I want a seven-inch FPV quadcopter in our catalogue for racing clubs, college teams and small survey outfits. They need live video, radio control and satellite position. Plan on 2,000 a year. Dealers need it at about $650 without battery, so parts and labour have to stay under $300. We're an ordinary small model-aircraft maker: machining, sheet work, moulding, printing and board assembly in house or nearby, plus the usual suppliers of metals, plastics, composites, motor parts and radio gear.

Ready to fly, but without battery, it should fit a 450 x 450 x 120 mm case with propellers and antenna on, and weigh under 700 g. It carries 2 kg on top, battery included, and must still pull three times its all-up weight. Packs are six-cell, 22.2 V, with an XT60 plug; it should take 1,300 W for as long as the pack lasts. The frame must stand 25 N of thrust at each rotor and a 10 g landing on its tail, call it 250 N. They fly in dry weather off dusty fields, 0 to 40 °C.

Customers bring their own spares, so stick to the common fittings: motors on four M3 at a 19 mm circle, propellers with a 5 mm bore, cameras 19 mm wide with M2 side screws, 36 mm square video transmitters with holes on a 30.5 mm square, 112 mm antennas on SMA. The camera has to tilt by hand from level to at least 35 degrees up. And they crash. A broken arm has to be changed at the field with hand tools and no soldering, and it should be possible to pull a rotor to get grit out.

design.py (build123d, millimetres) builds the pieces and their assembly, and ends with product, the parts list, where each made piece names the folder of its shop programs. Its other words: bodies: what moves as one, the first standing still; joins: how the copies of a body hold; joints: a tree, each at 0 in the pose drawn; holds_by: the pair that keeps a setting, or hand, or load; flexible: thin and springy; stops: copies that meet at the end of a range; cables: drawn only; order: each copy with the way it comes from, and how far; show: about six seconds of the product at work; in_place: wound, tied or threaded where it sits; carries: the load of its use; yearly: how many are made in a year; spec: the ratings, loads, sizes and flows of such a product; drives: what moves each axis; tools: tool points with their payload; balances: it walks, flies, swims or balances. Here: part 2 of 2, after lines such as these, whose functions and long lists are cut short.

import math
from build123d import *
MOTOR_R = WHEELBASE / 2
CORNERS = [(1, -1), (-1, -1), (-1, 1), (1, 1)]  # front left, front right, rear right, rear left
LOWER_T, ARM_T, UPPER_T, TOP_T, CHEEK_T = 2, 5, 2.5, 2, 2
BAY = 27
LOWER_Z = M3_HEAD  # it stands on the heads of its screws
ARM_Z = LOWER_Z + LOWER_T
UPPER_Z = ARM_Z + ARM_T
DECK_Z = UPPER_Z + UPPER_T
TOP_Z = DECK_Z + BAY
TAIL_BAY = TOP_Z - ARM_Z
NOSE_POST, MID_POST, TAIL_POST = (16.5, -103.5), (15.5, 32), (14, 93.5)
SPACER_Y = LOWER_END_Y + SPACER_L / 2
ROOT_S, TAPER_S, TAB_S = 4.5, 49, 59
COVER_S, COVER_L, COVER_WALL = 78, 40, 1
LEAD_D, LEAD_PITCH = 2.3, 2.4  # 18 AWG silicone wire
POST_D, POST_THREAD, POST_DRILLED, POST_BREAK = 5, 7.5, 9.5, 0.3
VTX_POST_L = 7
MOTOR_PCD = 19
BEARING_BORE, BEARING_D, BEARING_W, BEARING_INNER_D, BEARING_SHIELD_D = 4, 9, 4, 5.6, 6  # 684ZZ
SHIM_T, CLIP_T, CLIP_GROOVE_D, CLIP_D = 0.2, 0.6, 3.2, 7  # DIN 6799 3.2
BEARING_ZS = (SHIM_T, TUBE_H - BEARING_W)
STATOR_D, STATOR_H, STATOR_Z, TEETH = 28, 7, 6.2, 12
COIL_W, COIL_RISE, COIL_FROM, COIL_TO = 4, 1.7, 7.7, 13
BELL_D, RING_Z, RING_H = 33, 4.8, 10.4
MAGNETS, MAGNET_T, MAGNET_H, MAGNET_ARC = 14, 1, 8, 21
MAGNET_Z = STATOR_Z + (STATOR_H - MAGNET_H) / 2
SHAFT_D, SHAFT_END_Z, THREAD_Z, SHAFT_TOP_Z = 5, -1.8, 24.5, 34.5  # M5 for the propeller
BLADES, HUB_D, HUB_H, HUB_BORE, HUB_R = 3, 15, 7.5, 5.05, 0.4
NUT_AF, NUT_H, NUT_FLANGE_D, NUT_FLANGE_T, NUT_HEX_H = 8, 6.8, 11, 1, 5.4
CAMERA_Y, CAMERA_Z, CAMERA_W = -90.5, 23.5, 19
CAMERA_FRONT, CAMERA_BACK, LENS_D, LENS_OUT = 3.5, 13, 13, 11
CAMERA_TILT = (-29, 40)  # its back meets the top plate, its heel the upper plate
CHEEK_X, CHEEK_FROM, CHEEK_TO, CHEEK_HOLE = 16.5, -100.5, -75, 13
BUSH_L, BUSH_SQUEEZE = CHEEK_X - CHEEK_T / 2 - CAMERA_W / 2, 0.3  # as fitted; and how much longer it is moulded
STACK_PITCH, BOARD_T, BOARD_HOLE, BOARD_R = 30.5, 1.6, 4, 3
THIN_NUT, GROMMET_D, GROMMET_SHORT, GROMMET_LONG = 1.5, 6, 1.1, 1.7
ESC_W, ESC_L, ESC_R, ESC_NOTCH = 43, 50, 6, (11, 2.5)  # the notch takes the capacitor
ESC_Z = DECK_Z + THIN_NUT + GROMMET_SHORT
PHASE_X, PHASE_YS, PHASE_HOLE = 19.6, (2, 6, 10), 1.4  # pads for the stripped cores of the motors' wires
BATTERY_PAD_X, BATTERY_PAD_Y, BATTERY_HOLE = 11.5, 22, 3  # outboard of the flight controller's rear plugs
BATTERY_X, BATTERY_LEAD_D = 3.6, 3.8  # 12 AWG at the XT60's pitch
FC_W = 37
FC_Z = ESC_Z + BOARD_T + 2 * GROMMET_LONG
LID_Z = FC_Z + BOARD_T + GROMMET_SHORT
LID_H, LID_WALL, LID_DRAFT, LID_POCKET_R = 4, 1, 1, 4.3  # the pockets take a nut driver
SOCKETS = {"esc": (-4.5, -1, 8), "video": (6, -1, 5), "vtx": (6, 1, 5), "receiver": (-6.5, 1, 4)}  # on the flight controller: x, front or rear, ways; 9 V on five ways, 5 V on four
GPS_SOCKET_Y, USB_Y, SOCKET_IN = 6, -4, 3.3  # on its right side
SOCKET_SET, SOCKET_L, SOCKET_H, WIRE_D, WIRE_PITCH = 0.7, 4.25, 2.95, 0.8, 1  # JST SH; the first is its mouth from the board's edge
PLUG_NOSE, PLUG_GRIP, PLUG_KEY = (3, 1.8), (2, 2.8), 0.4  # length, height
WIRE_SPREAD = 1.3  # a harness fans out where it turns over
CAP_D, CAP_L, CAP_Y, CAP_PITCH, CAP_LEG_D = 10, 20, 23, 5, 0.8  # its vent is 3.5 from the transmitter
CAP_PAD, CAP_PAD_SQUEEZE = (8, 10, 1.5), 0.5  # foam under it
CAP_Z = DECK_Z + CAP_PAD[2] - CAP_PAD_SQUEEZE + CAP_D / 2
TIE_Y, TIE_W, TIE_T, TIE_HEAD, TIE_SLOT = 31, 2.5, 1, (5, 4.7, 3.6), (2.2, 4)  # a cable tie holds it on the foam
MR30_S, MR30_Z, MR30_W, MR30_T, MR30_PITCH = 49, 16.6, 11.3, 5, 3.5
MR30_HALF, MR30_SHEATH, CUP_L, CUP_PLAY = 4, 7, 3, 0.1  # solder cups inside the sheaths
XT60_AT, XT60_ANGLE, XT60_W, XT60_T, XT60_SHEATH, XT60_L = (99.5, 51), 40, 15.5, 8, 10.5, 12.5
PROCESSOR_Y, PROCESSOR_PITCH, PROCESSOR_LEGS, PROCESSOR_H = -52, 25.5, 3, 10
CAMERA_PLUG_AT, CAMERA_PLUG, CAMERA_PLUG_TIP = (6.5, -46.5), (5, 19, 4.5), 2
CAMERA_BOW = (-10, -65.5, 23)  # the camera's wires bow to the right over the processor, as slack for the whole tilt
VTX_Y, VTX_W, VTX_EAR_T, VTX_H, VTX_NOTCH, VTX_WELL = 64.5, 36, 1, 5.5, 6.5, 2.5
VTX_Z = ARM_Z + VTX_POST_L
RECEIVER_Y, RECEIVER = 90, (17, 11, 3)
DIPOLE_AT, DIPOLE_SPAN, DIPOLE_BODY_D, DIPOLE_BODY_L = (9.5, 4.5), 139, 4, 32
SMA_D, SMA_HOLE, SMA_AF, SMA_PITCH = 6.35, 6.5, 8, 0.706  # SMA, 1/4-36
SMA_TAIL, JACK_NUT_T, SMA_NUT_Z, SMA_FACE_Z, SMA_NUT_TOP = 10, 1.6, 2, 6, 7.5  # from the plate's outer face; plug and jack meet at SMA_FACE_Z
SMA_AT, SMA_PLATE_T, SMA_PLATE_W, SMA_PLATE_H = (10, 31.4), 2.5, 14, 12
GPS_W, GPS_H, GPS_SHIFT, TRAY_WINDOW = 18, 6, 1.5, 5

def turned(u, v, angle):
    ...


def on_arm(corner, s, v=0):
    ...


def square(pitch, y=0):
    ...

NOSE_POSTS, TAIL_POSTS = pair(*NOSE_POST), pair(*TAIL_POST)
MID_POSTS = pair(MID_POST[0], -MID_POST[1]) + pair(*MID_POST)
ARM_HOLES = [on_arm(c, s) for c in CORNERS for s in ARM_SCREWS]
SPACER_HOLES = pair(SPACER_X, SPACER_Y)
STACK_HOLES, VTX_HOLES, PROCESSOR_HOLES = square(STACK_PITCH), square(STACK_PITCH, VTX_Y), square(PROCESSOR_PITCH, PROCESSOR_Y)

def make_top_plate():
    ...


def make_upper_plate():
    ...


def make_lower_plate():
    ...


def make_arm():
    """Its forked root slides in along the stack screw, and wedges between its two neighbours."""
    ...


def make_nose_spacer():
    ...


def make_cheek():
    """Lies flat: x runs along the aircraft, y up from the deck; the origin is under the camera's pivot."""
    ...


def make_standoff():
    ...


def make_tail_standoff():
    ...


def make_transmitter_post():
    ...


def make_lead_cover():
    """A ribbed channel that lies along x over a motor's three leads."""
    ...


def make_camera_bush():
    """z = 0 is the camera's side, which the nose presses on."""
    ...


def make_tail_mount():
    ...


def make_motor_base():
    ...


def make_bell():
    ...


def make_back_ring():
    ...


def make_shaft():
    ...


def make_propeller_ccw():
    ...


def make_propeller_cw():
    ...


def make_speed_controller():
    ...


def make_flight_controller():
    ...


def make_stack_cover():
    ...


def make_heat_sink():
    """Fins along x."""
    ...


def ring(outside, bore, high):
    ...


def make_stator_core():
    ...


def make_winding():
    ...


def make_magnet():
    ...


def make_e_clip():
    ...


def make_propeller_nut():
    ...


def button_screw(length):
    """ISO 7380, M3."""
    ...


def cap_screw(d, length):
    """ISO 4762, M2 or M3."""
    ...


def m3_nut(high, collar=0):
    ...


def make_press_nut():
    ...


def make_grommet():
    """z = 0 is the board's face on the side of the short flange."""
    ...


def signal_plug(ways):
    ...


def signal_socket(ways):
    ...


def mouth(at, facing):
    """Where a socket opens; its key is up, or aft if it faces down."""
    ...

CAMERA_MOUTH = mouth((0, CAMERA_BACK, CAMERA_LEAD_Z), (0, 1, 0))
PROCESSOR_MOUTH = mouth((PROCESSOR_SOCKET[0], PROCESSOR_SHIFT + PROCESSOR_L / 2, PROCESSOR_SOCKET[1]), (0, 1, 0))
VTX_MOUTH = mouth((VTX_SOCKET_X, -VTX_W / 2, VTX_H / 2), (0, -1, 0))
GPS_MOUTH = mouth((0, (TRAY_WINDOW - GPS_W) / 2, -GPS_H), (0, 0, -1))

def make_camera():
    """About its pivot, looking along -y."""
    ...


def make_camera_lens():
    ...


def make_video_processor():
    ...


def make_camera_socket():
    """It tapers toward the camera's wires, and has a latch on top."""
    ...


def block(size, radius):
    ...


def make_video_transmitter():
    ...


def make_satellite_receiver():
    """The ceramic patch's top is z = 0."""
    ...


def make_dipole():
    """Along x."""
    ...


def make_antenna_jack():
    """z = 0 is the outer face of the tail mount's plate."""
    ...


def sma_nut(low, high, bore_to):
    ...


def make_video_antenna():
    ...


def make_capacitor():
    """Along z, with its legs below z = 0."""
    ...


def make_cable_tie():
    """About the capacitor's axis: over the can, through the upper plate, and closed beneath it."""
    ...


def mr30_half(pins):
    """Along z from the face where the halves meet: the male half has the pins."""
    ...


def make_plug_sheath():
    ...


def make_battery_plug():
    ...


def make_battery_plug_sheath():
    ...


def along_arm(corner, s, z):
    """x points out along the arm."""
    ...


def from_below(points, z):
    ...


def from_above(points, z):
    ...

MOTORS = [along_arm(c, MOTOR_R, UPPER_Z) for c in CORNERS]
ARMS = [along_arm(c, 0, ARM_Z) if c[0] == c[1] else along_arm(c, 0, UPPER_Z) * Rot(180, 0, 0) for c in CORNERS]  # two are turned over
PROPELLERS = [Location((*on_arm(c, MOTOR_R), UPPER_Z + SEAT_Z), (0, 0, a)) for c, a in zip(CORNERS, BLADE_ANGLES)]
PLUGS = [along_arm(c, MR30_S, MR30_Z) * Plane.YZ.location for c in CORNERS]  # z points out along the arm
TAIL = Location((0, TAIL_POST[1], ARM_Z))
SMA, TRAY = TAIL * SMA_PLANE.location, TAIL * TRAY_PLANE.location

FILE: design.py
XT60 = Plane((0, *XT60_AT), x_dir=(1, 0, 0), z_dir=(0, *turned(1, 0, XT60_ANGLE))).location
PIVOT = Location((0, CAMERA_Y, CAMERA_Z))
CAMERA_SIDES = [PIVOT * Plane((side * CAMERA_W / 2, 0, 0), z_dir=(side, 0, 0)).location for side in (1, -1)]
BACK = Rot(180, 0, 0)
PROCESSOR_PLACE, VTX_PLACE, GPS_PLACE = Location((0, PROCESSOR_Y, DECK_Z)), Location((0, VTX_Y, VTX_Z)), TRAY * Pos(0, GPS_SHIFT)
FC_MOUTH_Z = FC_Z + BOARD_T + SOCKET_H / 2
FC_MOUTHS = {name: mouth((x, side * (FC_W / 2 - SOCKET_SET), FC_MOUTH_Z), (0, side, 0)) for name, (x, side, _) in SOCKETS.items()}
MOUTHS = {  # by their ways: the sockets on the boards, then those in bought units
    8: ([FC_MOUTHS["esc"], mouth((SOCKETS["esc"][0], SOCKET_SET - ESC_L / 2, ESC_Z + BOARD_T + SOCKET_H / 2), (0, -1, 0))], []),
    5: ([FC_MOUTHS["video"], FC_MOUTHS["vtx"]], [PROCESSOR_PLACE * PROCESSOR_MOUTH, VTX_PLACE * VTX_MOUTH]),
    4: ([FC_MOUTHS["receiver"], mouth((SOCKET_SET - FC_W / 2, GPS_SOCKET_Y, FC_MOUTH_Z), (-1, 0, 0))], [GPS_PLACE * GPS_MOUTH]),
    3: ([], [PIVOT * CAMERA_MOUTH])}
PLUGGED = {ways: boards + units for ways, (boards, units) in MOUTHS.items()}

if __name__ == "__main__":
    arm, cheek, standoff, tail_standoff, transmitter_post = make_arm(), make_cheek(), make_standoff(), make_tail_standoff(), make_transmitter_post()
    motor_base, bell, back_ring, shaft, lead_cover, camera_bush = make_motor_base(), make_bell(), make_back_ring(), make_shaft(), make_lead_cover(), make_camera_bush()
    propeller_cw, propeller_ccw, propeller_nut = make_propeller_cw(), make_propeller_ccw(), make_propeller_nut()
    stator_core, winding, magnet, e_clip, shim = make_stator_core(), make_winding(), make_magnet(), make_e_clip(), ring(BEARING_INNER_D, BEARING_BORE + 0.05, SHIM_T)
    outer_ring, inner_ring = ring(BEARING_D, BEARING_SHIELD_D, BEARING_W), ring(BEARING_INNER_D, BEARING_BORE, BEARING_W)
    m3x5, m3x8, m3x12, m3x25 = button_screw(5), button_screw(8), button_screw(12), button_screw(25)
    cap_m3x4, cap_m2x6, cap_m2x10 = cap_screw(3, 4), cap_screw(2, 6), cap_screw(2, 10)
    press_nut, thin_nut, lock_nut, grommet = make_press_nut(), m3_nut(THIN_NUT), m3_nut(2.4, 1.6), make_grommet()
    motor_plug, motor_socket, plug_sheath = mr30_half(True), mr30_half(False), make_plug_sheath()
    socket_8, socket_5, socket_4 = signal_socket(8), signal_socket(5), signal_socket(4)
    plug_8, plug_5, plug_4 = signal_plug(8), signal_plug(5), signal_plug(4)
    assembly = Compound(children=[
        Location((0, 0, UPPER_Z)) * make_upper_plate(),  # Upper plate-1
        Location((0, 0, LOWER_Z)) * make_lower_plate(),  # Lower plate-1
        Location((0, 0, TOP_Z)) * make_top_plate(),  # Top plate-1
        Location((0, SPACER_Y, ARM_Z)) * make_nose_spacer(),  # Nose spacer-1
        *[place * arm for place in ARMS],  # Arm
        *[Location((x - CHEEK_T / 2, CAMERA_Y, DECK_Z)) * Plane.YZ.location * cheek for x in (CHEEK_X, -CHEEK_X)],  # Cheek
        *[place * standoff for place in from_above(NOSE_POSTS + MID_POSTS, DECK_Z)],  # Standoff
        *[place * tail_standoff for place in from_above(TAIL_POSTS, ARM_Z)],  # Tail standoff
        *[place * transmitter_post for place in from_above(VTX_HOLES, ARM_Z)],  # Transmitter post
        *[place * press_nut for place in from_above(ARM_HOLES + SPACER_HOLES, DECK_Z)],  # Press nut
        *[place * m3x12 for place in from_below(ARM_HOLES + SPACER_HOLES, LOWER_Z)],  # Arm screw
        *[place * m3x8 for place in from_below(NOSE_POSTS + MID_POSTS, UPPER_Z) + from_below(TAIL_POSTS, LOWER_Z)],  # Body screw
        *[place * m3x8 for place in from_above(NOSE_POSTS + MID_POSTS + TAIL_POSTS, TOP_Z + TOP_T)],  # Body screw
        *[place * motor_base for place in MOTORS],  # Motor base
        *[place * hole * Pos(0, 0, -ARM_T) * BACK * m3x8 for place in MOTORS for hole in PolarLocations(MOTOR_PCD / 2, 4, 45)],  # Motor screw
        *[place * Pos(0, 0, STATOR_Z) * stator_core for place in MOTORS],  # Motor stator
        *[place * Pos(0, 0, STATOR_Z) * winding for place in MOTORS],  # Motor winding
        *[place * Pos(0, 0, z) * outer_ring for place in MOTORS for z in BEARING_ZS],  # Bearing outer ring
        *[place * Pos(0, 0, z) * inner_ring for place in MOTORS for z in BEARING_ZS],  # Bearing inner ring
        *[place * shaft for place in MOTORS],  # Shaft
        *[place * bell for place in MOTORS],  # Bell
        *[place * Pos(0, 0, RING_Z) * back_ring for place in MOTORS],  # Back ring
        *[place * Pos(0, 0, MAGNET_Z) * Rot(0, 0, k * 360 / MAGNETS) * magnet for place in MOTORS for k in range(MAGNETS)],  # Rotor magnet
        *[place * shim for place in MOTORS],  # Shim
        *[place * Pos(0, 0, -CLIP_T) * e_clip for place in MOTORS],  # E-clip
        *[place * propeller_cw for place in PROPELLERS[0::2]],  # Propeller CW
        *[place * propeller_ccw for place in PROPELLERS[1::2]],  # Propeller CCW
        *[place * Pos(0, 0, HUB_H) * propeller_nut for place in PROPELLERS],  # Propeller nut
        *[along_arm(c, COVER_S, UPPER_Z) * lead_cover for c in CORNERS],  # Lead cover
        *[place * motor_plug for place in PLUGS],  # Motor plug
        *[place * BACK * motor_socket for place in PLUGS],  # Motor socket
        *[place * turn * Pos(0, 0, MR30_HALF) * plug_sheath for place in PLUGS for turn in (Rot(), BACK)],  # Plug sheath
        *[place * m3x25 for place in from_below(STACK_HOLES, LOWER_Z)],  # Stack screw
        *[place * thin_nut for place in from_above(STACK_HOLES, DECK_Z)],  # Stack nut
        *[place * grommet for place in from_above(STACK_HOLES, ESC_Z) + from_below(STACK_HOLES, FC_Z + BOARD_T)],  # Grommet
        Location((0, 0, ESC_Z)) * make_speed_controller(),  # Speed controller-1
        Location((0, 0, FC_Z)) * make_flight_controller(),  # Flight controller-1
        Location((0, 0, LID_Z)) * make_stack_cover(),  # Stack cover-1
        *[place * lock_nut for place in from_above(STACK_HOLES, LID_Z + LID_WALL)],  # Lock nut
        Location((0, CAP_Y, CAP_Z), (-90, 0, 0)) * make_capacitor(),  # Capacitor-1
        Location((0, TIE_Y, DECK_Z)) * block(CAP_PAD, 0.2),  # Foam pad-1
        Location((0, TIE_Y, CAP_Z)) * make_cable_tie(),  # Cable tie-1
        *[place * socket_8 for place in MOUTHS[8][0]],  # Socket 8-way
        *[place * socket_5 for place in MOUTHS[5][0]],  # Socket 5-way
        *[place * socket_4 for place in MOUTHS[4][0]],  # Socket 4-way
        *[place * plug_8 for place in PLUGGED[8]],  # Plug 8-way
        *[place * plug_5 for place in PLUGGED[5]],  # Plug 5-way
        *[place * plug_4 for place in PLUGGED[4]],  # Plug 4-way
        PLUGGED[3][0] * signal_plug(3),  # Plug 3-way-1
        XT60 * Pos(0, 0, XT60_SHEATH) * make_battery_plug(),  # Battery plug-1
        XT60 * make_battery_plug_sheath(),  # Battery plug sheath-1
        PIVOT * make_camera(),  # Camera-1
        PIVOT * Plane.XZ.offset(LENS_OUT - 1).location * make_camera_lens(),  # Camera lens-1
        *[place * camera_bush for place in CAMERA_SIDES],  # Camera bush
        *[place * Pos(0, 0, BUSH_L) * cap_m2x10 for place in CAMERA_SIDES],  # Camera screw
        PROCESSOR_PLACE * make_video_processor(),  # Video processor-1
        Location((*CAMERA_PLUG_AT, DECK_Z + PROCESSOR_H)) * make_camera_socket(),  # Camera socket-1
        *[place * cap_m2x6 for place in from_below(PROCESSOR_HOLES, UPPER_Z)],  # Processor screw
        VTX_PLACE * make_video_transmitter(),  # Video transmitter-1
        Location((0, VTX_Y, VTX_Z + VTX_H - VTX_WELL)) * make_heat_sink(),  # Heat sink-1
        *[place * m3x5 for place in from_below(VTX_HOLES, LOWER_Z)],  # Post screw
        *[place * cap_m3x4 for place in from_above(VTX_HOLES, VTX_Z + VTX_EAR_T)],  # Transmitter screw
        Location((0, RECEIVER_Y, ARM_Z)) * block(RECEIVER, 1),  # Radio receiver-1
        TAIL * make_tail_mount(),  # Tail mount-1
        GPS_PLACE * make_satellite_receiver(),  # Satellite receiver-1
        TAIL * Pos(0, *DIPOLE_AT) * make_dipole(),  # Dipole-1
        SMA * make_antenna_jack(),  # Antenna jack-1
        SMA * sma_nut(0, JACK_NUT_T, JACK_NUT_T),  # Jack nut-1
        SMA * sma_nut(SMA_NUT_Z, SMA_NUT_TOP, SMA_FACE_Z),  # Antenna nut-1
        SMA * make_video_antenna(),  # Video antenna-1
    ])


# ================================================================ the product
def copies(name, first, last=None):
    return [f"{name}-{k}" for k in range(first, (last or first) + 1)]


def of_motor(name, k, each=1):
    """The copies of a piece that belong to motor k, 1 to 4."""
    return copies(name, (k - 1) * each + 1, k * each)


def propeller_of(k):
    return f"Propeller {'CW' if k % 2 else 'CCW'}-{(k + 1) // 2}"


def at(place, x=0, y=0, z=0):
    return list((place * Pos(x, y, z)).position)


def way(place, x=0, y=0, z=0):
    return list((place * Pos(x, y, z)).position - place.position)


def thread(d, pitch, start, end, male=False):
    return {"male": male, "d": d, "pitch": pitch, "from": list(start), "to": list(end)}


def post_threads(length):
    ends = [(0, length)] if length < 2 * POST_DRILLED else [(0, POST_THREAD), (length, length - POST_THREAD)]
    return [thread(3, 0.5, (0, 0, a), (0, 0, b)) for a, b in ends]


def put(names, direction=(0, 0, 1), travel=40):
    return {"put": [names] if isinstance(names, str) else names, "from": list(direction), "travel": travel}


def wire(d, colour, *points):
    """points: (place, direction), on the frame unless a body is named first."""
    return {"d": d, "finish": f"{colour} rubber", "through": [["frame", *map(list, p)] if len(p) == 2 else [p[0], *map(list, p[1:])] for p in points]}


def harness(colours, *points):
    """Signal wires side by side, from pin 1 on; points: (place, direction, the way across)."""
    steps = [(k - (len(colours) - 1) / 2) * WIRE_PITCH for k in range(len(colours))]
    return [wire(WIRE_D, colour, *[(*p[:-3], Vector(p[-3]) + Vector(p[-1]) * step, p[-2]) for p in points]) for colour, step in zip(colours, steps)]


def motor_wires(corner):
    """Three leads from the winding to the plug, and three from the socket to the speed controller."""
    out, wires = Vector(*on_arm(corner, 1)), []
    lying = UPPER_Z + LEAD_D / 2
    ends, cups = MR30_HALF + MR30_SHEATH, MR30_HALF + CUP_L
    for side, pad_y, slant in zip((-1, 0, 1), PHASE_YS, (0.7, 1, 2)):
        spot = lambda s, pitch, z: (*on_arm(corner, s, side * pitch), z)
        wires.append(wire(LEAD_D, "#38383a", (spot(MOTOR_R - 10, LEAD_PITCH, UPPER_Z + STATOR_Z - COIL_RISE - 1), -out - Vector(0, 0, 0.8)), (spot(MOTOR_R - 17.5, LEAD_PITCH, lying), -out),
                          (spot(COVER_S + COVER_L, LEAD_PITCH, lying), -out), (spot(COVER_S - 5, LEAD_PITCH, lying), -out),
                          *[(spot(MR30_S + s, MR30_PITCH, MR30_Z), -out) for s in (ends, cups)]))
        wires.append(wire(LEAD_D, "#38383a", *[(spot(MR30_S - s, MR30_PITCH, MR30_Z), -out) for s in (cups, ends)],
                          ((corner[0] * PHASE_X, corner[1] * pad_y, ESC_Z + BOARD_T + LEAD_D / 2), (-corner[0], -slant * corner[1], 0))))
    return wires


def battery_lead(side, colour):
    """It rises beside the flight controller's rear plugs, and turns in above their wires."""
    x = side * BATTERY_X
    return wire(BATTERY_LEAD_D, colour, ((side * BATTERY_PAD_X, BATTERY_PAD_Y, ESC_Z + BOARD_T), Z), ((side * 9.5, 28.5, 25.8), (-0.35 * side, 1, 0.55)), ((x, 46, 28), AFT),
                ((x, 72, 31), (0, 1, 0.33)), *[(at(XT60, x, 0, z), way(XT60, z=1)) for z in (-18, XT60_SHEATH - CUP_L)])


def plug_end(ways, k, sense=1):
    """Where a harness leaves a plug, or with sense -1 enters it. The pins count along the plug's own x."""
    place = PLUGGED[ways][k - 1]
    return at(place, z=PLUG_GRIP[0]), way(place, z=sense), way(place, x=1)


def half_twist(place, slope):
    """Between sockets that face each other a harness turns over, so that pin 1 meets pin 1; slope: its run, in y and z."""
    along = Vector(0, *slope).normalized()
    return place, along, Vector(X).cross(along) * WIRE_SPREAD


def signal_wires():
    esc_loop = (SOCKETS["esc"][0], -ESC_L / 2 - 4.5, FC_MOUTH_Z - (FC_Z - ESC_Z) / 2)
    plug_x, plug_y, plug_z = CAMERA_PLUG_AT[0], CAMERA_PLUG_AT[1] - CAMERA_PLUG[1] / 2, DECK_Z + PROCESSOR_H + CAMERA_PLUG[2] - CAMERA_PLUG_TIP / 2
    receiver_z = ARM_Z + RECEIVER[2] / 2
    video_middle = (Vector(plug_end(5, 1)[0]) + Vector(plug_end(5, 3)[0])) / 2
    return [
        *harness(["red", "black", *["white"] * 4, "yellow", "green"], plug_end(8, 1), ((esc_loop[0], -ESC_L / 2 - 1, FC_MOUTH_Z), AHEAD, X), (esc_loop, BELOW, X), plug_end(8, 2, -1)),
        *harness([*SIGNAL, "green"], plug_end(5, 1), half_twist(video_middle, (-1, -0.4)), plug_end(5, 3, -1)),
        *harness(["white"] * 3, ((plug_x, plug_y, plug_z), AHEAD, RIGHT), ((1, -61, 23.5), (-1, 0, -0.1), AFT), (CAMERA_BOW, AHEAD, RIGHT),
                 ((-4.5, -70.5, 26), (1, -0.4, 0.4), (-0.4, -1, 0)), ("camera", *plug_end(3, 1, -1))),
        *harness([*SIGNAL, "green"], plug_end(5, 2), ((6, 25, FC_MOUTH_Z), AFT, RIGHT), half_twist((9.3, 34, 17.5), (1, -0.6)), plug_end(5, 4, -1)),
        *harness(SIGNAL, plug_end(4, 1), ((-6.5, 25, FC_MOUTH_Z), AFT, RIGHT), ((-9, 33, 18), (0, 1, -0.8), RIGHT), ((-8, 42, 10), (0, 1, -0.7), RIGHT), ((-6, 54, 6), AFT, RIGHT),
                 ((-4, RECEIVER_Y - RECEIVER[1] / 2, receiver_z), AFT, RIGHT)),
        *harness(SIGNAL, plug_end(4, 2), ((-24.5, 12, 22.5), AFT, (-0.7, 0, -0.7)), ((-20.5, 21, 22), (0.7, 1, -0.1), BELOW),
                 ((-12.3, 31, 18), (0.1, 1, -0.6), BELOW), ((-11.8, 49, 7.3), AFT, BELOW), ((-8, 72, 8), (0.3, 1, 0), (-0.7, 0, -0.7)), ((0, 94, 7.3), AFT, RIGHT),
                 ((0, 104, 5), AFT, RIGHT), plug_end(4, 3, -1)),
        wire(1.8, "black", ((0, VTX_Y + VTX_W / 2, VTX_Z + VTX_H / 2), AFT), ((0, 92, 21), Z), (at(SMA, z=-SMA_TAIL), way(SMA, z=1))),
        wire(1.1, "black", ((6, RECEIVER_Y + RECEIVER[1] / 2, receiver_z), AFT), (at(TAIL, 5, DIPOLE_AT[0] - DIPOLE_BODY_D / 2, DIPOLE_AT[1] - 0.5), (0, 1, 0.4)))]


def plug_in(ways, k):
    """Down from above, and then straight into its socket."""
    place = PLUGGED[ways][k - 1]
    return {"put": [f"Plug {ways}-way-{k}"], "path": [way(place, z=PLUG_NOSE[0] + 0.1), way(place, y=1, z=1), way(place, y=BAY)]}


ROTORS = ["front left", "front right", "rear right", "rear left"]
FOUR = range(1, 5)
X, Z, AFT, AHEAD, BELOW, RIGHT = (1, 0, 0), (0, 0, 1), (0, 1, 0), (0, -1, 0), (0, 0, -1), (-1, 0, 0)
FRAME_ALLOY = {"material": "aluminium 7075-T6", "finish": "#4e4e50 anodised"}
LAMINATE = {"material": "phenolic laminate", "finish": "#4e4e50 plastic"}
BLACK_ALLOY = {"material": "aluminium 6061-T6", "finish": "#3a3a3c anodised"}
MOTOR_KIT = "wound stator of a 2807 outrunner motor, 12 teeth, 1300 KV with 14 magnets, 25.2 V 42 A"
MR30, XT60H = "MR30 three-pin connector pair with sheaths, 30 A peak", "XT60H male battery connector with sheath, 60 A"
CAMERA, PROCESSOR = "FPV camera, 19 mm format, 1200 TVL, 5 V 0.6 W", "video processor module with on-screen display, 9 V 2 W"
ANTENNA = "5.8 GHz circular-polarised antenna with SMA plug, 112 mm"
SIGNAL = ["red", "black", "yellow", "white"]
FC_SOCKETS = ["Socket 8-way-1", *copies("Socket 5-way", 1, 2), *copies("Socket 4-way", 1, 2)]


def motor_steps(k):
    outer, inner = of_motor("Bearing outer ring", k, 2), of_motor("Bearing inner ring", k, 2)
    rotor = [{"put": [f"Bell-{k}"]}, put(f"Shaft-{k}", BELOW), put(f"Back ring-{k}", BELOW, 15), put(of_motor("Rotor magnet", k, MAGNETS), BELOW, 20)]
    return {"group": f"motor {k}", "steps": [
        {"put": [f"Motor base-{k}"]}, put([outer[0], inner[0]], BELOW, 10), put([outer[1], inner[1]], travel=10), put([f"Motor stator-{k}", f"Motor winding-{k}"], travel=20),
        {"group": f"rotor {k}", "steps": rotor}, put(f"@rotor {k}"), put(f"Shim-{k}", BELOW, 5), put(f"E-clip-{k}", way(MOTORS[k - 1], -1), 20)]}


product = {
    "name": "Seven-inch FPV quadcopter",
    "yearly": 2000,
    "balances": True,
    "pieces": {
        "Top plate": {"folder": "top_plate", **FRAME_ALLOY},
        "Upper plate": {"folder": "upper_plate", **FRAME_ALLOY, "material": "aluminium 6061-T6"},  # soft enough for the press nuts
        "Lower plate": {"folder": "lower_plate", **FRAME_ALLOY},
        "Arm": {"folder": "arm", **FRAME_ALLOY},
        "Nose spacer": {"folder": "nose_spacer", **LAMINATE},
        "Cheek": {"folder": "cheek", **LAMINATE},
        "Standoff": {"folder": "standoff", **BLACK_ALLOY, "threads": post_threads(BAY)},
        "Tail standoff": {"folder": "tail_standoff", **BLACK_ALLOY, "threads": post_threads(TAIL_BAY)},
        "Transmitter post": {"folder": "transmitter_post", **BLACK_ALLOY, "threads": post_threads(VTX_POST_L)},
        "Motor base": {"folder": "motor_base", "material": "aluminium 7075-T6", "finish": "#262628 anodised"},
        "Bell": {"folder": "bell", "material": "aluminium 7075-T6", "finish": "#262628 anodised"},
        "Back ring": {"folder": "back_ring", "material": "structural steel S355", "finish": "#3e3e40 paint"},
        "Shaft": {"folder": "shaft", "material": "stainless steel 420", "finish": "stainless steel", "threads": [thread(5, 0.8, (0, 0, SHAFT_TOP_Z), (0, 0, THREAD_Z), male=True)]},
        "Lead cover": {"folder": "lead_cover", "material": "PVC", "finish": "#48484a plastic"},
        "Camera bush": {"folder": "camera_bush", "material": "TPU", "finish": "#303032 plastic"},
        "Tail mount": {"folder": "tail_mount", "material": "TPU", "finish": "#38383a plastic"},
        "Stack cover": {"folder": "stack_cover", "material": "ABS", "finish": "#5c5c5e plastic"},
        "Heat sink": {"folder": "heat_sink", "material": "aluminium 6063-T6", "finish": "#222226 anodised"},
        "Speed controller": {"folder": "speed_controller", "material": "FR4", "finish": "black"},
        "Flight controller": {"folder": "flight_controller", "material": "FR4", "finish": "black"},
        **{f"Propeller {hand}": {"bought": f"7 x 4 three-blade propeller {hand}, polycarbonate, 5 mm bore, balanced", "material": "PC", "finish": "#77777a clear plastic", "grams": 8.5} for hand in ("CW", "CCW")},
        "Motor stator": {"bought": MOTOR_KIT, "material": "electrical steel", "finish": "steel", "grams": 11},
        "Motor winding": {"bought": MOTOR_KIT, "material": "copper", "finish": "copper", "grams": 10},
        "Rotor magnet": {"bought": "N52H arc magnet 5.5 x 8 x 1, nickel plated", "material": "neodymium", "finish": "nickel", "grams": 0.32},
        "Bearing outer ring": {"bought": "BEARING 684"},

        "Bearing inner ring": {"bought": "BEARING 684"},
        "Shim": {"bought": "shim washer 4 x 5.6 x 0.2", "material": "brass", "finish": "brass", "grams": 0.02},  # picked from 0.1 to 0.3 thick to set the end play
        "E-clip": {"bought": "DIN6799 3.2"},
        # all four right-handed; the nylon insert locks them
        "Propeller nut": {"bought": "flanged nylon-insert lock nut M5", "material": "steel", "finish": "blackened steel", "grams": 1.8, "threads": [thread(5, 0.8, (0, 0, 0), (0, 0, NUT_HEX_H))]},
        "Press nut": {"bought": "CLINCH M3"},
        "Arm screw": {"bought": "ISO7380 M3x12", "finish": "zinc steel"},
        "Body screw": {"bought": "ISO7380 M3x8", "finish": "zinc steel"},
        "Motor screw": {"bought": "ISO7380 M3x8", "finish": "zinc steel"},
        "Stack screw": {"bought": "ISO7380 M3x25", "finish": "zinc steel"},
        "Post screw": {"bought": "ISO7380 M3x5", "finish": "zinc steel"},
        "Transmitter screw": {"bought": "ISO4762 M3x4", "finish": "blackened steel"},
        "Processor screw": {"bought": "ISO4762 M2x6"},
        "Camera screw": {"bought": "ISO4762 M2x10", "finish": "blackened steel"},
        "Stack nut": {"bought": "ISO4035 M3"},
        "Lock nut": {"bought": "ISO10511 M3", "finish": "blackened steel"},
        "Grommet": {"bought": "silicone damping grommet M3, for a 4 mm hole", "material": "silicone", "finish": "#444446 rubber", "grams": 0.1},
        "Capacitor": {"bought": "low-ESR electrolytic capacitor 1000 uF 35 V, 10 x 20", "material": "aluminium", "finish": "black plastic", "grams": 2.8},
        "Foam pad": {"bought": "self-adhesive foam pad 8 x 10 x 1.5", "material": "foam", "finish": "black rubber", "grams": 0.03},
        "Cable tie": {"bought": "cable tie 2.5 x 100, nylon, 80 N", "material": "PA6", "finish": "black plastic", "grams": 0.2, "flexible": True},
        **{f"Socket {n}-way": {"bought": f"JST SH socket SM0{n}B-SRSS-TB, 50 V 1 A", "material": "PA6", "finish": "#e4dcc8 plastic", "grams": 0.1} for n in (8, 5, 4)},
        **{f"Plug {n}-way": {"bought": f"JST SH plug SHR-0{n}V-S, 50 V 1 A", "material": "PA6", "finish": "#dcdcdc plastic", "grams": 0.05} for n in PLUGGED},
        "Motor plug": {"bought": MR30, "material": "PA6", "finish": "#f2b636 plastic", "grams": 1},
        "Motor socket": {"bought": MR30, "material": "PA6", "finish": "#f2b636 plastic", "grams": 1},
        "Plug sheath": {"bought": MR30, "material": "PA6", "finish": "#606062 plastic", "grams": 0.3},
        "Battery plug": {"bought": XT60H, "material": "PA6", "finish": "#444446 plastic", "grams": 3.5},
        "Battery plug sheath": {"bought": XT60H, "material": "PA6", "finish": "#6c6c6e plastic", "grams": 0.8},
        "Camera": {"bought": CAMERA, "material": "ABS", "finish": "#242426 plastic", "grams": 8,
                   "threads": [thread(2, 0.4, (side * CAMERA_W / 2, 0, 0), (side * (CAMERA_W / 2 - 5), 0, 0)) for side in (1, -1)]},
        "Camera lens": {"bought": CAMERA, "material": "glass", "finish": "#30303a glass", "grams": 0.2},
        "Video processor": {"bought": PROCESSOR, "material": "aluminium", "finish": "#222224 anodised", "grams": 14, "threads": [thread(2, 0.4, (*p, 0), (*p, 5)) for p in square(PROCESSOR_PITCH)]},
        "Camera socket": {"bought": PROCESSOR, "material": "PA6", "finish": "#dcdcdc plastic", "grams": 0.5},
        "Video transmitter": {"bought": "5.8 GHz video transmitter 2.5 W, 9 V 1 A, 30.5 mm holes", "material": "aluminium", "finish": "#d8c88c anodised", "grams": 13},
        "Radio receiver": {"bought": "915 MHz radio receiver in heat-shrink sleeve, 5 V 0.1 A", "material": "FR4", "finish": "black plastic", "grams": 1.5},
        "Satellite receiver": {"bought": "GNSS receiver with patch antenna 18 x 18, 5 V 0.05 A", "material": "ceramic", "finish": "#6a5e54 plastic", "grams": 6},
        "Dipole": {"bought": "915 MHz T dipole antenna with coaxial lead", "material": "PVC", "finish": "black plastic", "grams": 3},
        "Antenna jack": {"bought": "SMA bulkhead jack with pigtail", "material": "brass", "finish": "brass", "grams": 2.5,
                         "threads": [thread(SMA_D, SMA_PITCH, (0, 0, SMA_FACE_Z), (0, 0, -SMA_PLATE_T), male=True)]},
        "Jack nut": {"bought": "SMA bulkhead nut 1/4-36", "material": "brass", "finish": "#3a3a3c paint", "grams": 0.3, "threads": [thread(SMA_D, SMA_PITCH, (0, 0, 0), (0, 0, JACK_NUT_T))]},
        "Antenna nut": {"bought": ANTENNA, "material": "brass", "finish": "#cfc8a0 anodised", "grams": 2, "threads": [thread(SMA_D, SMA_PITCH, (0, 0, SMA_NUT_Z), (0, 0, SMA_FACE_Z))]},
        "Video antenna": {"bought": ANTENNA, "material": "ABS", "finish": "#2c2c2e plastic", "grams": 7},
    },
    "bodies": {
        "frame": [],
        **{f"{name} rotor": [f"Bell-{k}", f"Shaft-{k}", f"Back ring-{k}", f"Shim-{k}", f"E-clip-{k}", propeller_of(k), f"Propeller nut-{k}",
                             *of_motor("Rotor magnet", k, MAGNETS), *of_motor("Bearing inner ring", k, 2)] for k, name in zip(FOUR, ROTORS)},
        "camera": ["Camera-1", "Camera lens-1", "Plug 3-way-1", *copies("Camera screw", 1, 2)],
    },
    "joins": [
        *[[nut, "Upper plate-1", "press"] for nut in copies("Press nut", 1, 10)],
        *[[outer, f"Motor base-{k}", "press"] for k in FOUR for outer in of_motor("Bearing outer ring", k, 2)],  # a light press with retaining compound
        # each rotor is then spun and trimmed to 0.07 g mm with balancing putty inside the ring's lower lip
        *[[magnet, f"Back ring-{k}", "glue"] for k in FOUR for magnet in of_motor("Rotor magnet", k, MAGNETS)],
        *[[f"{a}-{k}", f"{b}-{k}", how] for k in FOUR for a, b, how in (("Motor stator", "Motor base", "glue"), ("Shaft", "Bell", "press"), ("Back ring", "Bell", "press"),
                                                                     ("E-clip", "Shaft", "snap"))],
        *[[f"Lead cover-{k}", f"Arm-{k}", "glue"] for k in FOUR],  # double-sided tape, peeled off to change a motor
        *[[f"Camera bush-{k}", f"Cheek-{k}", "press"] for k in (1, 2)],
        *[[screw, f"Motor base-{k}", "glue"] for k in FOUR for screw in of_motor("Motor screw", k, 4)],  # medium thread lock, as on the frame's other screws; a key undoes it
        *[[screw, "Camera-1", "glue"] for screw in copies("Camera screw", 1, 2)],  # thread lock keeps the bushes squeezed; a key undoes it
        ["Capacitor-1", "Speed controller-1", "solder"], ["Foam pad-1", "Upper plate-1", "glue"], ["Cable tie-1", "Capacitor-1", "tie"],
        ["Socket 8-way-2", "Speed controller-1", "solder"], *[[socket, "Flight controller-1", "solder"] for socket in FC_SOCKETS],
        *[[f"Plug {n}-way-{k}", f"Socket {n}-way-{k}", "press"] for n in (8, 5, 4) for k in (1, 2)],  # JST SH holds by friction
        *[[plug, unit, "press"] for plug, unit in (("Plug 5-way-3", "Video processor-1"), ("Plug 5-way-4", "Video transmitter-1"), ("Plug 4-way-3", "Satellite receiver-1"), ("Plug 3-way-1", "Camera-1"))],
        ["Heat sink-1", "Video transmitter-1", "glue"],  # heat-conducting adhesive
        ["Radio receiver-1", "Lower plate-1", "glue"],  # double-sided foam tape
        ["Satellite receiver-1", "Tail mount-1", "snap"],
        ["Dipole-1", "Tail mount-1", "snap"],
    ],
    "joints": [
        *[{"name": name, "type": "hinge", "on": "frame", "moves": f"{name} rotor", "at": at(place), "axis": [0, 0, 1]} for name, place in zip(ROTORS, MOTORS)],
        {"name": "camera tilt", "type": "hinge", "on": "frame", "moves": "camera", "at": at(PIVOT), "axis": [-1, 0, 0], "range": list(CAMERA_TILT), "holds_by": ["Camera bush-1", "Camera-1"]},
    ],
    "stops": [{"joint": "camera tilt", "at": end, "between": ["Camera-1", plate]} for end, plate in zip(CAMERA_TILT, ("Top plate-1", "Upper plate-1"))],
    # 1300 rpm/V gives 7.3 mN m/A: 25 A in the winding for good (15 A from the battery), 42 A at full throttle and 21,500 rpm
    "drives": [{"joint": name, "by": [f"Motor stator-{k}", of_motor("Rotor magnet", k, MAGNETS)[0]], "rated": 0.18, "peak": 0.3, "speed": 129000} for k, name in zip(FOUR, ROTORS)],
    "tools": [{"on": "Top plate-1", "at": [0, 0, TOP_Z + TOP_T], "payload_kg": 2}],  # battery and load, strapped on; neither they nor the straps belong to the aircraft
    "carries": [{"on": ["Top plate-1"], "newtons": 80}],  # the payload at full thrust, 4 g
    # Rails
    #   battery, 22.2 V (25.2 full), 60 A for good and 170 A for ten seconds: XT60, 12 AWG leads, speed controller; the capacitor lies across its pads.
    #     A TVS diode clamps its surges, below the transistors' 40 V. The motors' feed has no fuse, which would drop the aircraft: each bridge has a shunt,
    #     by which its controller cuts off at 50 A within the PWM cycle, and holds 25 A after ten seconds. A 2 A fuse guards the harness to the flight controller
    #   9 V 1.5 A, step-down on the flight controller: video transmitter and video processor, which gives the camera 5 V
    #   5 V 1 A, step-down on the flight controller: radio receiver, satellite receiver and the 3.3 V regulator for microcontroller, gyroscope and barometer
    # Drivers and inputs
    #   motors 1 to 4: a three-phase bridge of 40 V, 1.4 mOhm transistors each, with a thermistor; 18 AWG wires through an MR30, whose 30 A pins take 34 A rms for those ten seconds;
    #     comparators on the idle phase give the rotor's place, so there are no encoders or brakes
    #   flight controller: eight-wire harness with battery, ground, four throttle signals, current and telemetry
    #   camera: three wires to the processor; processor: five wires to the flight controller, which passes its video on to the transmitter's five
    #   receivers: 5 V, ground and two serial lines each; antennas: coaxial leads
    #   every harness runs pin 1 to pin 1: red is the supply on pin 1, black the ground on pin 2
    #   stop: the radio's arming switch or a lost link cuts all four throttle signals; pulling the XT60 isolates
    # The radio receiver's wires are soldered under its sleeve. The coaxial leads end in U.FL plugs inside their units
    "cables": [
        battery_lead(1, "#e8321e"), battery_lead(-1, "#2a2a2c"),
        *[w for corner in CORNERS for w in motor_wires(corner)],
        *signal_wires(),
    ],
    "order": [
        {"put": ["Upper plate-1"]},
        put(copies("Press nut", 1, 10), travel=5),
        put(copies("Standoff", 1, 6), travel=5), put(copies("Body screw", 1, 6), BELOW, 12),
        put(["Video processor-1", "Camera socket-1"]), put(copies("Processor screw", 1, 4), BELOW, 10),
        put("Nose spacer-1", BELOW, 10), put("Lower plate-1", BELOW, 10), put(copies("Arm screw", 9, 10), BELOW, 15),
        put(copies("Stack screw", 1, 4), BELOW, 30), put(copies("Stack nut", 1, 4)),  # left slack until the arms are in
        *[step for k in FOUR for step in (put(f"Arm-{k}", way(ARMS[k - 1], 1), TAB_S), put(of_motor("Arm screw", k, 2), BELOW, 15))],
        *[step for k in FOUR for step in (motor_steps(k), put(f"@motor {k}"))],
        put(copies("Motor screw", 1, 16), BELOW, 12),
        {"group": "speed controller", "steps": [{"put": ["Speed controller-1"]}, put("Socket 8-way-2", travel=5), put(copies("Grommet", 1, 4), travel=8), put("Capacitor-1", travel=10)]},
        put("Foam pad-1", travel=5), put("@speed controller"), {"put": ["Cable tie-1"], "in_place": "tied"},
        {"group": "flight controller", "steps": [{"put": ["Flight controller-1"]}, put(FC_SOCKETS, travel=5), put(copies("Grommet", 5, 8), BELOW, 8)]},
        put("@flight controller"), put("Stack cover-1"), put(copies("Lock nut", 1, 4)),
        *[put([f"Motor plug-{k}", f"Motor socket-{k}", *of_motor("Plug sheath", k, 2)]) for k in FOUR],
        put(copies("Lead cover", 1, 4), travel=10),
        put([*copies("Transmitter post", 1, 4), *copies("Tail standoff", 1, 2), "Radio receiver-1"]),
        put([*copies("Post screw", 1, 4), *copies("Body screw", 7, 8)], BELOW, 12),
        put("Video transmitter-1"), put("Heat sink-1"), put(copies("Transmitter screw", 1, 4)),
        {"group": "tail", "steps": [{"put": ["Tail mount-1"]}, put("Antenna jack-1", way(SMA, z=-1), 25), put("Jack nut-1", way(SMA, z=1), 10),
                                    put("Satellite receiver-1", way(TRAY, z=1), 10), put("Plug 4-way-3", way(TRAY, z=-1), 10), put("Dipole-1", BELOW, 10)]},
        put("@tail"),
        *[{"group": f"cheek {k}", "steps": [{"put": [f"Cheek-{k}"]}, put(f"Camera bush-{k}", (-side, 0, 0), 10)]} for k, side in ((1, 1), (2, -1))],
        {"group": "nose", "steps": [{"put": ["Camera-1", "Camera lens-1"]}, put("Plug 3-way-1", AFT, 10), put("@cheek 1", X, 10), put("@cheek 2", (-1, 0, 0), 10),
                                    put("Camera screw-1", X, 12), put("Camera screw-2", (-1, 0, 0), 12)]},
        put("@nose"),
        *[plug_in(ways, k) for ways, count in ((8, 2), (5, 4), (4, 2)) for k in range(1, count + 1)],
        put("Top plate-1"), put(copies("Body screw", 9, 16), travel=12),
        put(["Battery plug-1", "Battery plug sheath-1"], way(XT60, z=1), 20), put(["Antenna nut-1", "Video antenna-1"], way(SMA, z=1), 10),
        put([propeller_of(k) for k in FOUR], travel=20), put(copies("Propeller nut", 1, 4), travel=12),
    ],
    "show": [
        {"move": {"camera tilt": 30}, "seconds": 1},
        {"move": {name: (-1) ** k * 360 for k, name in zip(FOUR, ROTORS)}, "seconds": 1.5},
        {"move": {name: (-1) ** k * 2880 for k, name in zip(FOUR, ROTORS)}, "seconds": 3, "steady": True},
        {"move": {"camera tilt": -10}, "seconds": 1},
    ],
    "spec": {
        "grams": 550,
        "volts": 22.2,
        "watts": 1300,  # for good; about 300 in a hover with the battery
        "mates": [["Arm-1", f"PCD {MOTOR_PCD}"], ["Video transmitter-1", f"holes {STACK_PITCH}"]],
        "loads": [{"on": f"Motor base-{k}", "newtons": 25, "way": list(Z), "at": at(place)} for k, place in zip(FOUR, MOTORS)]  # full thrust on a fresh battery
        + [{"on": "Lower plate-1", "newtons": 250, "way": list(Z), "at": [0, TAIL_POST[1], LOWER_Z]}],  # a landing on the tail, 10 g with the payload
    },
}
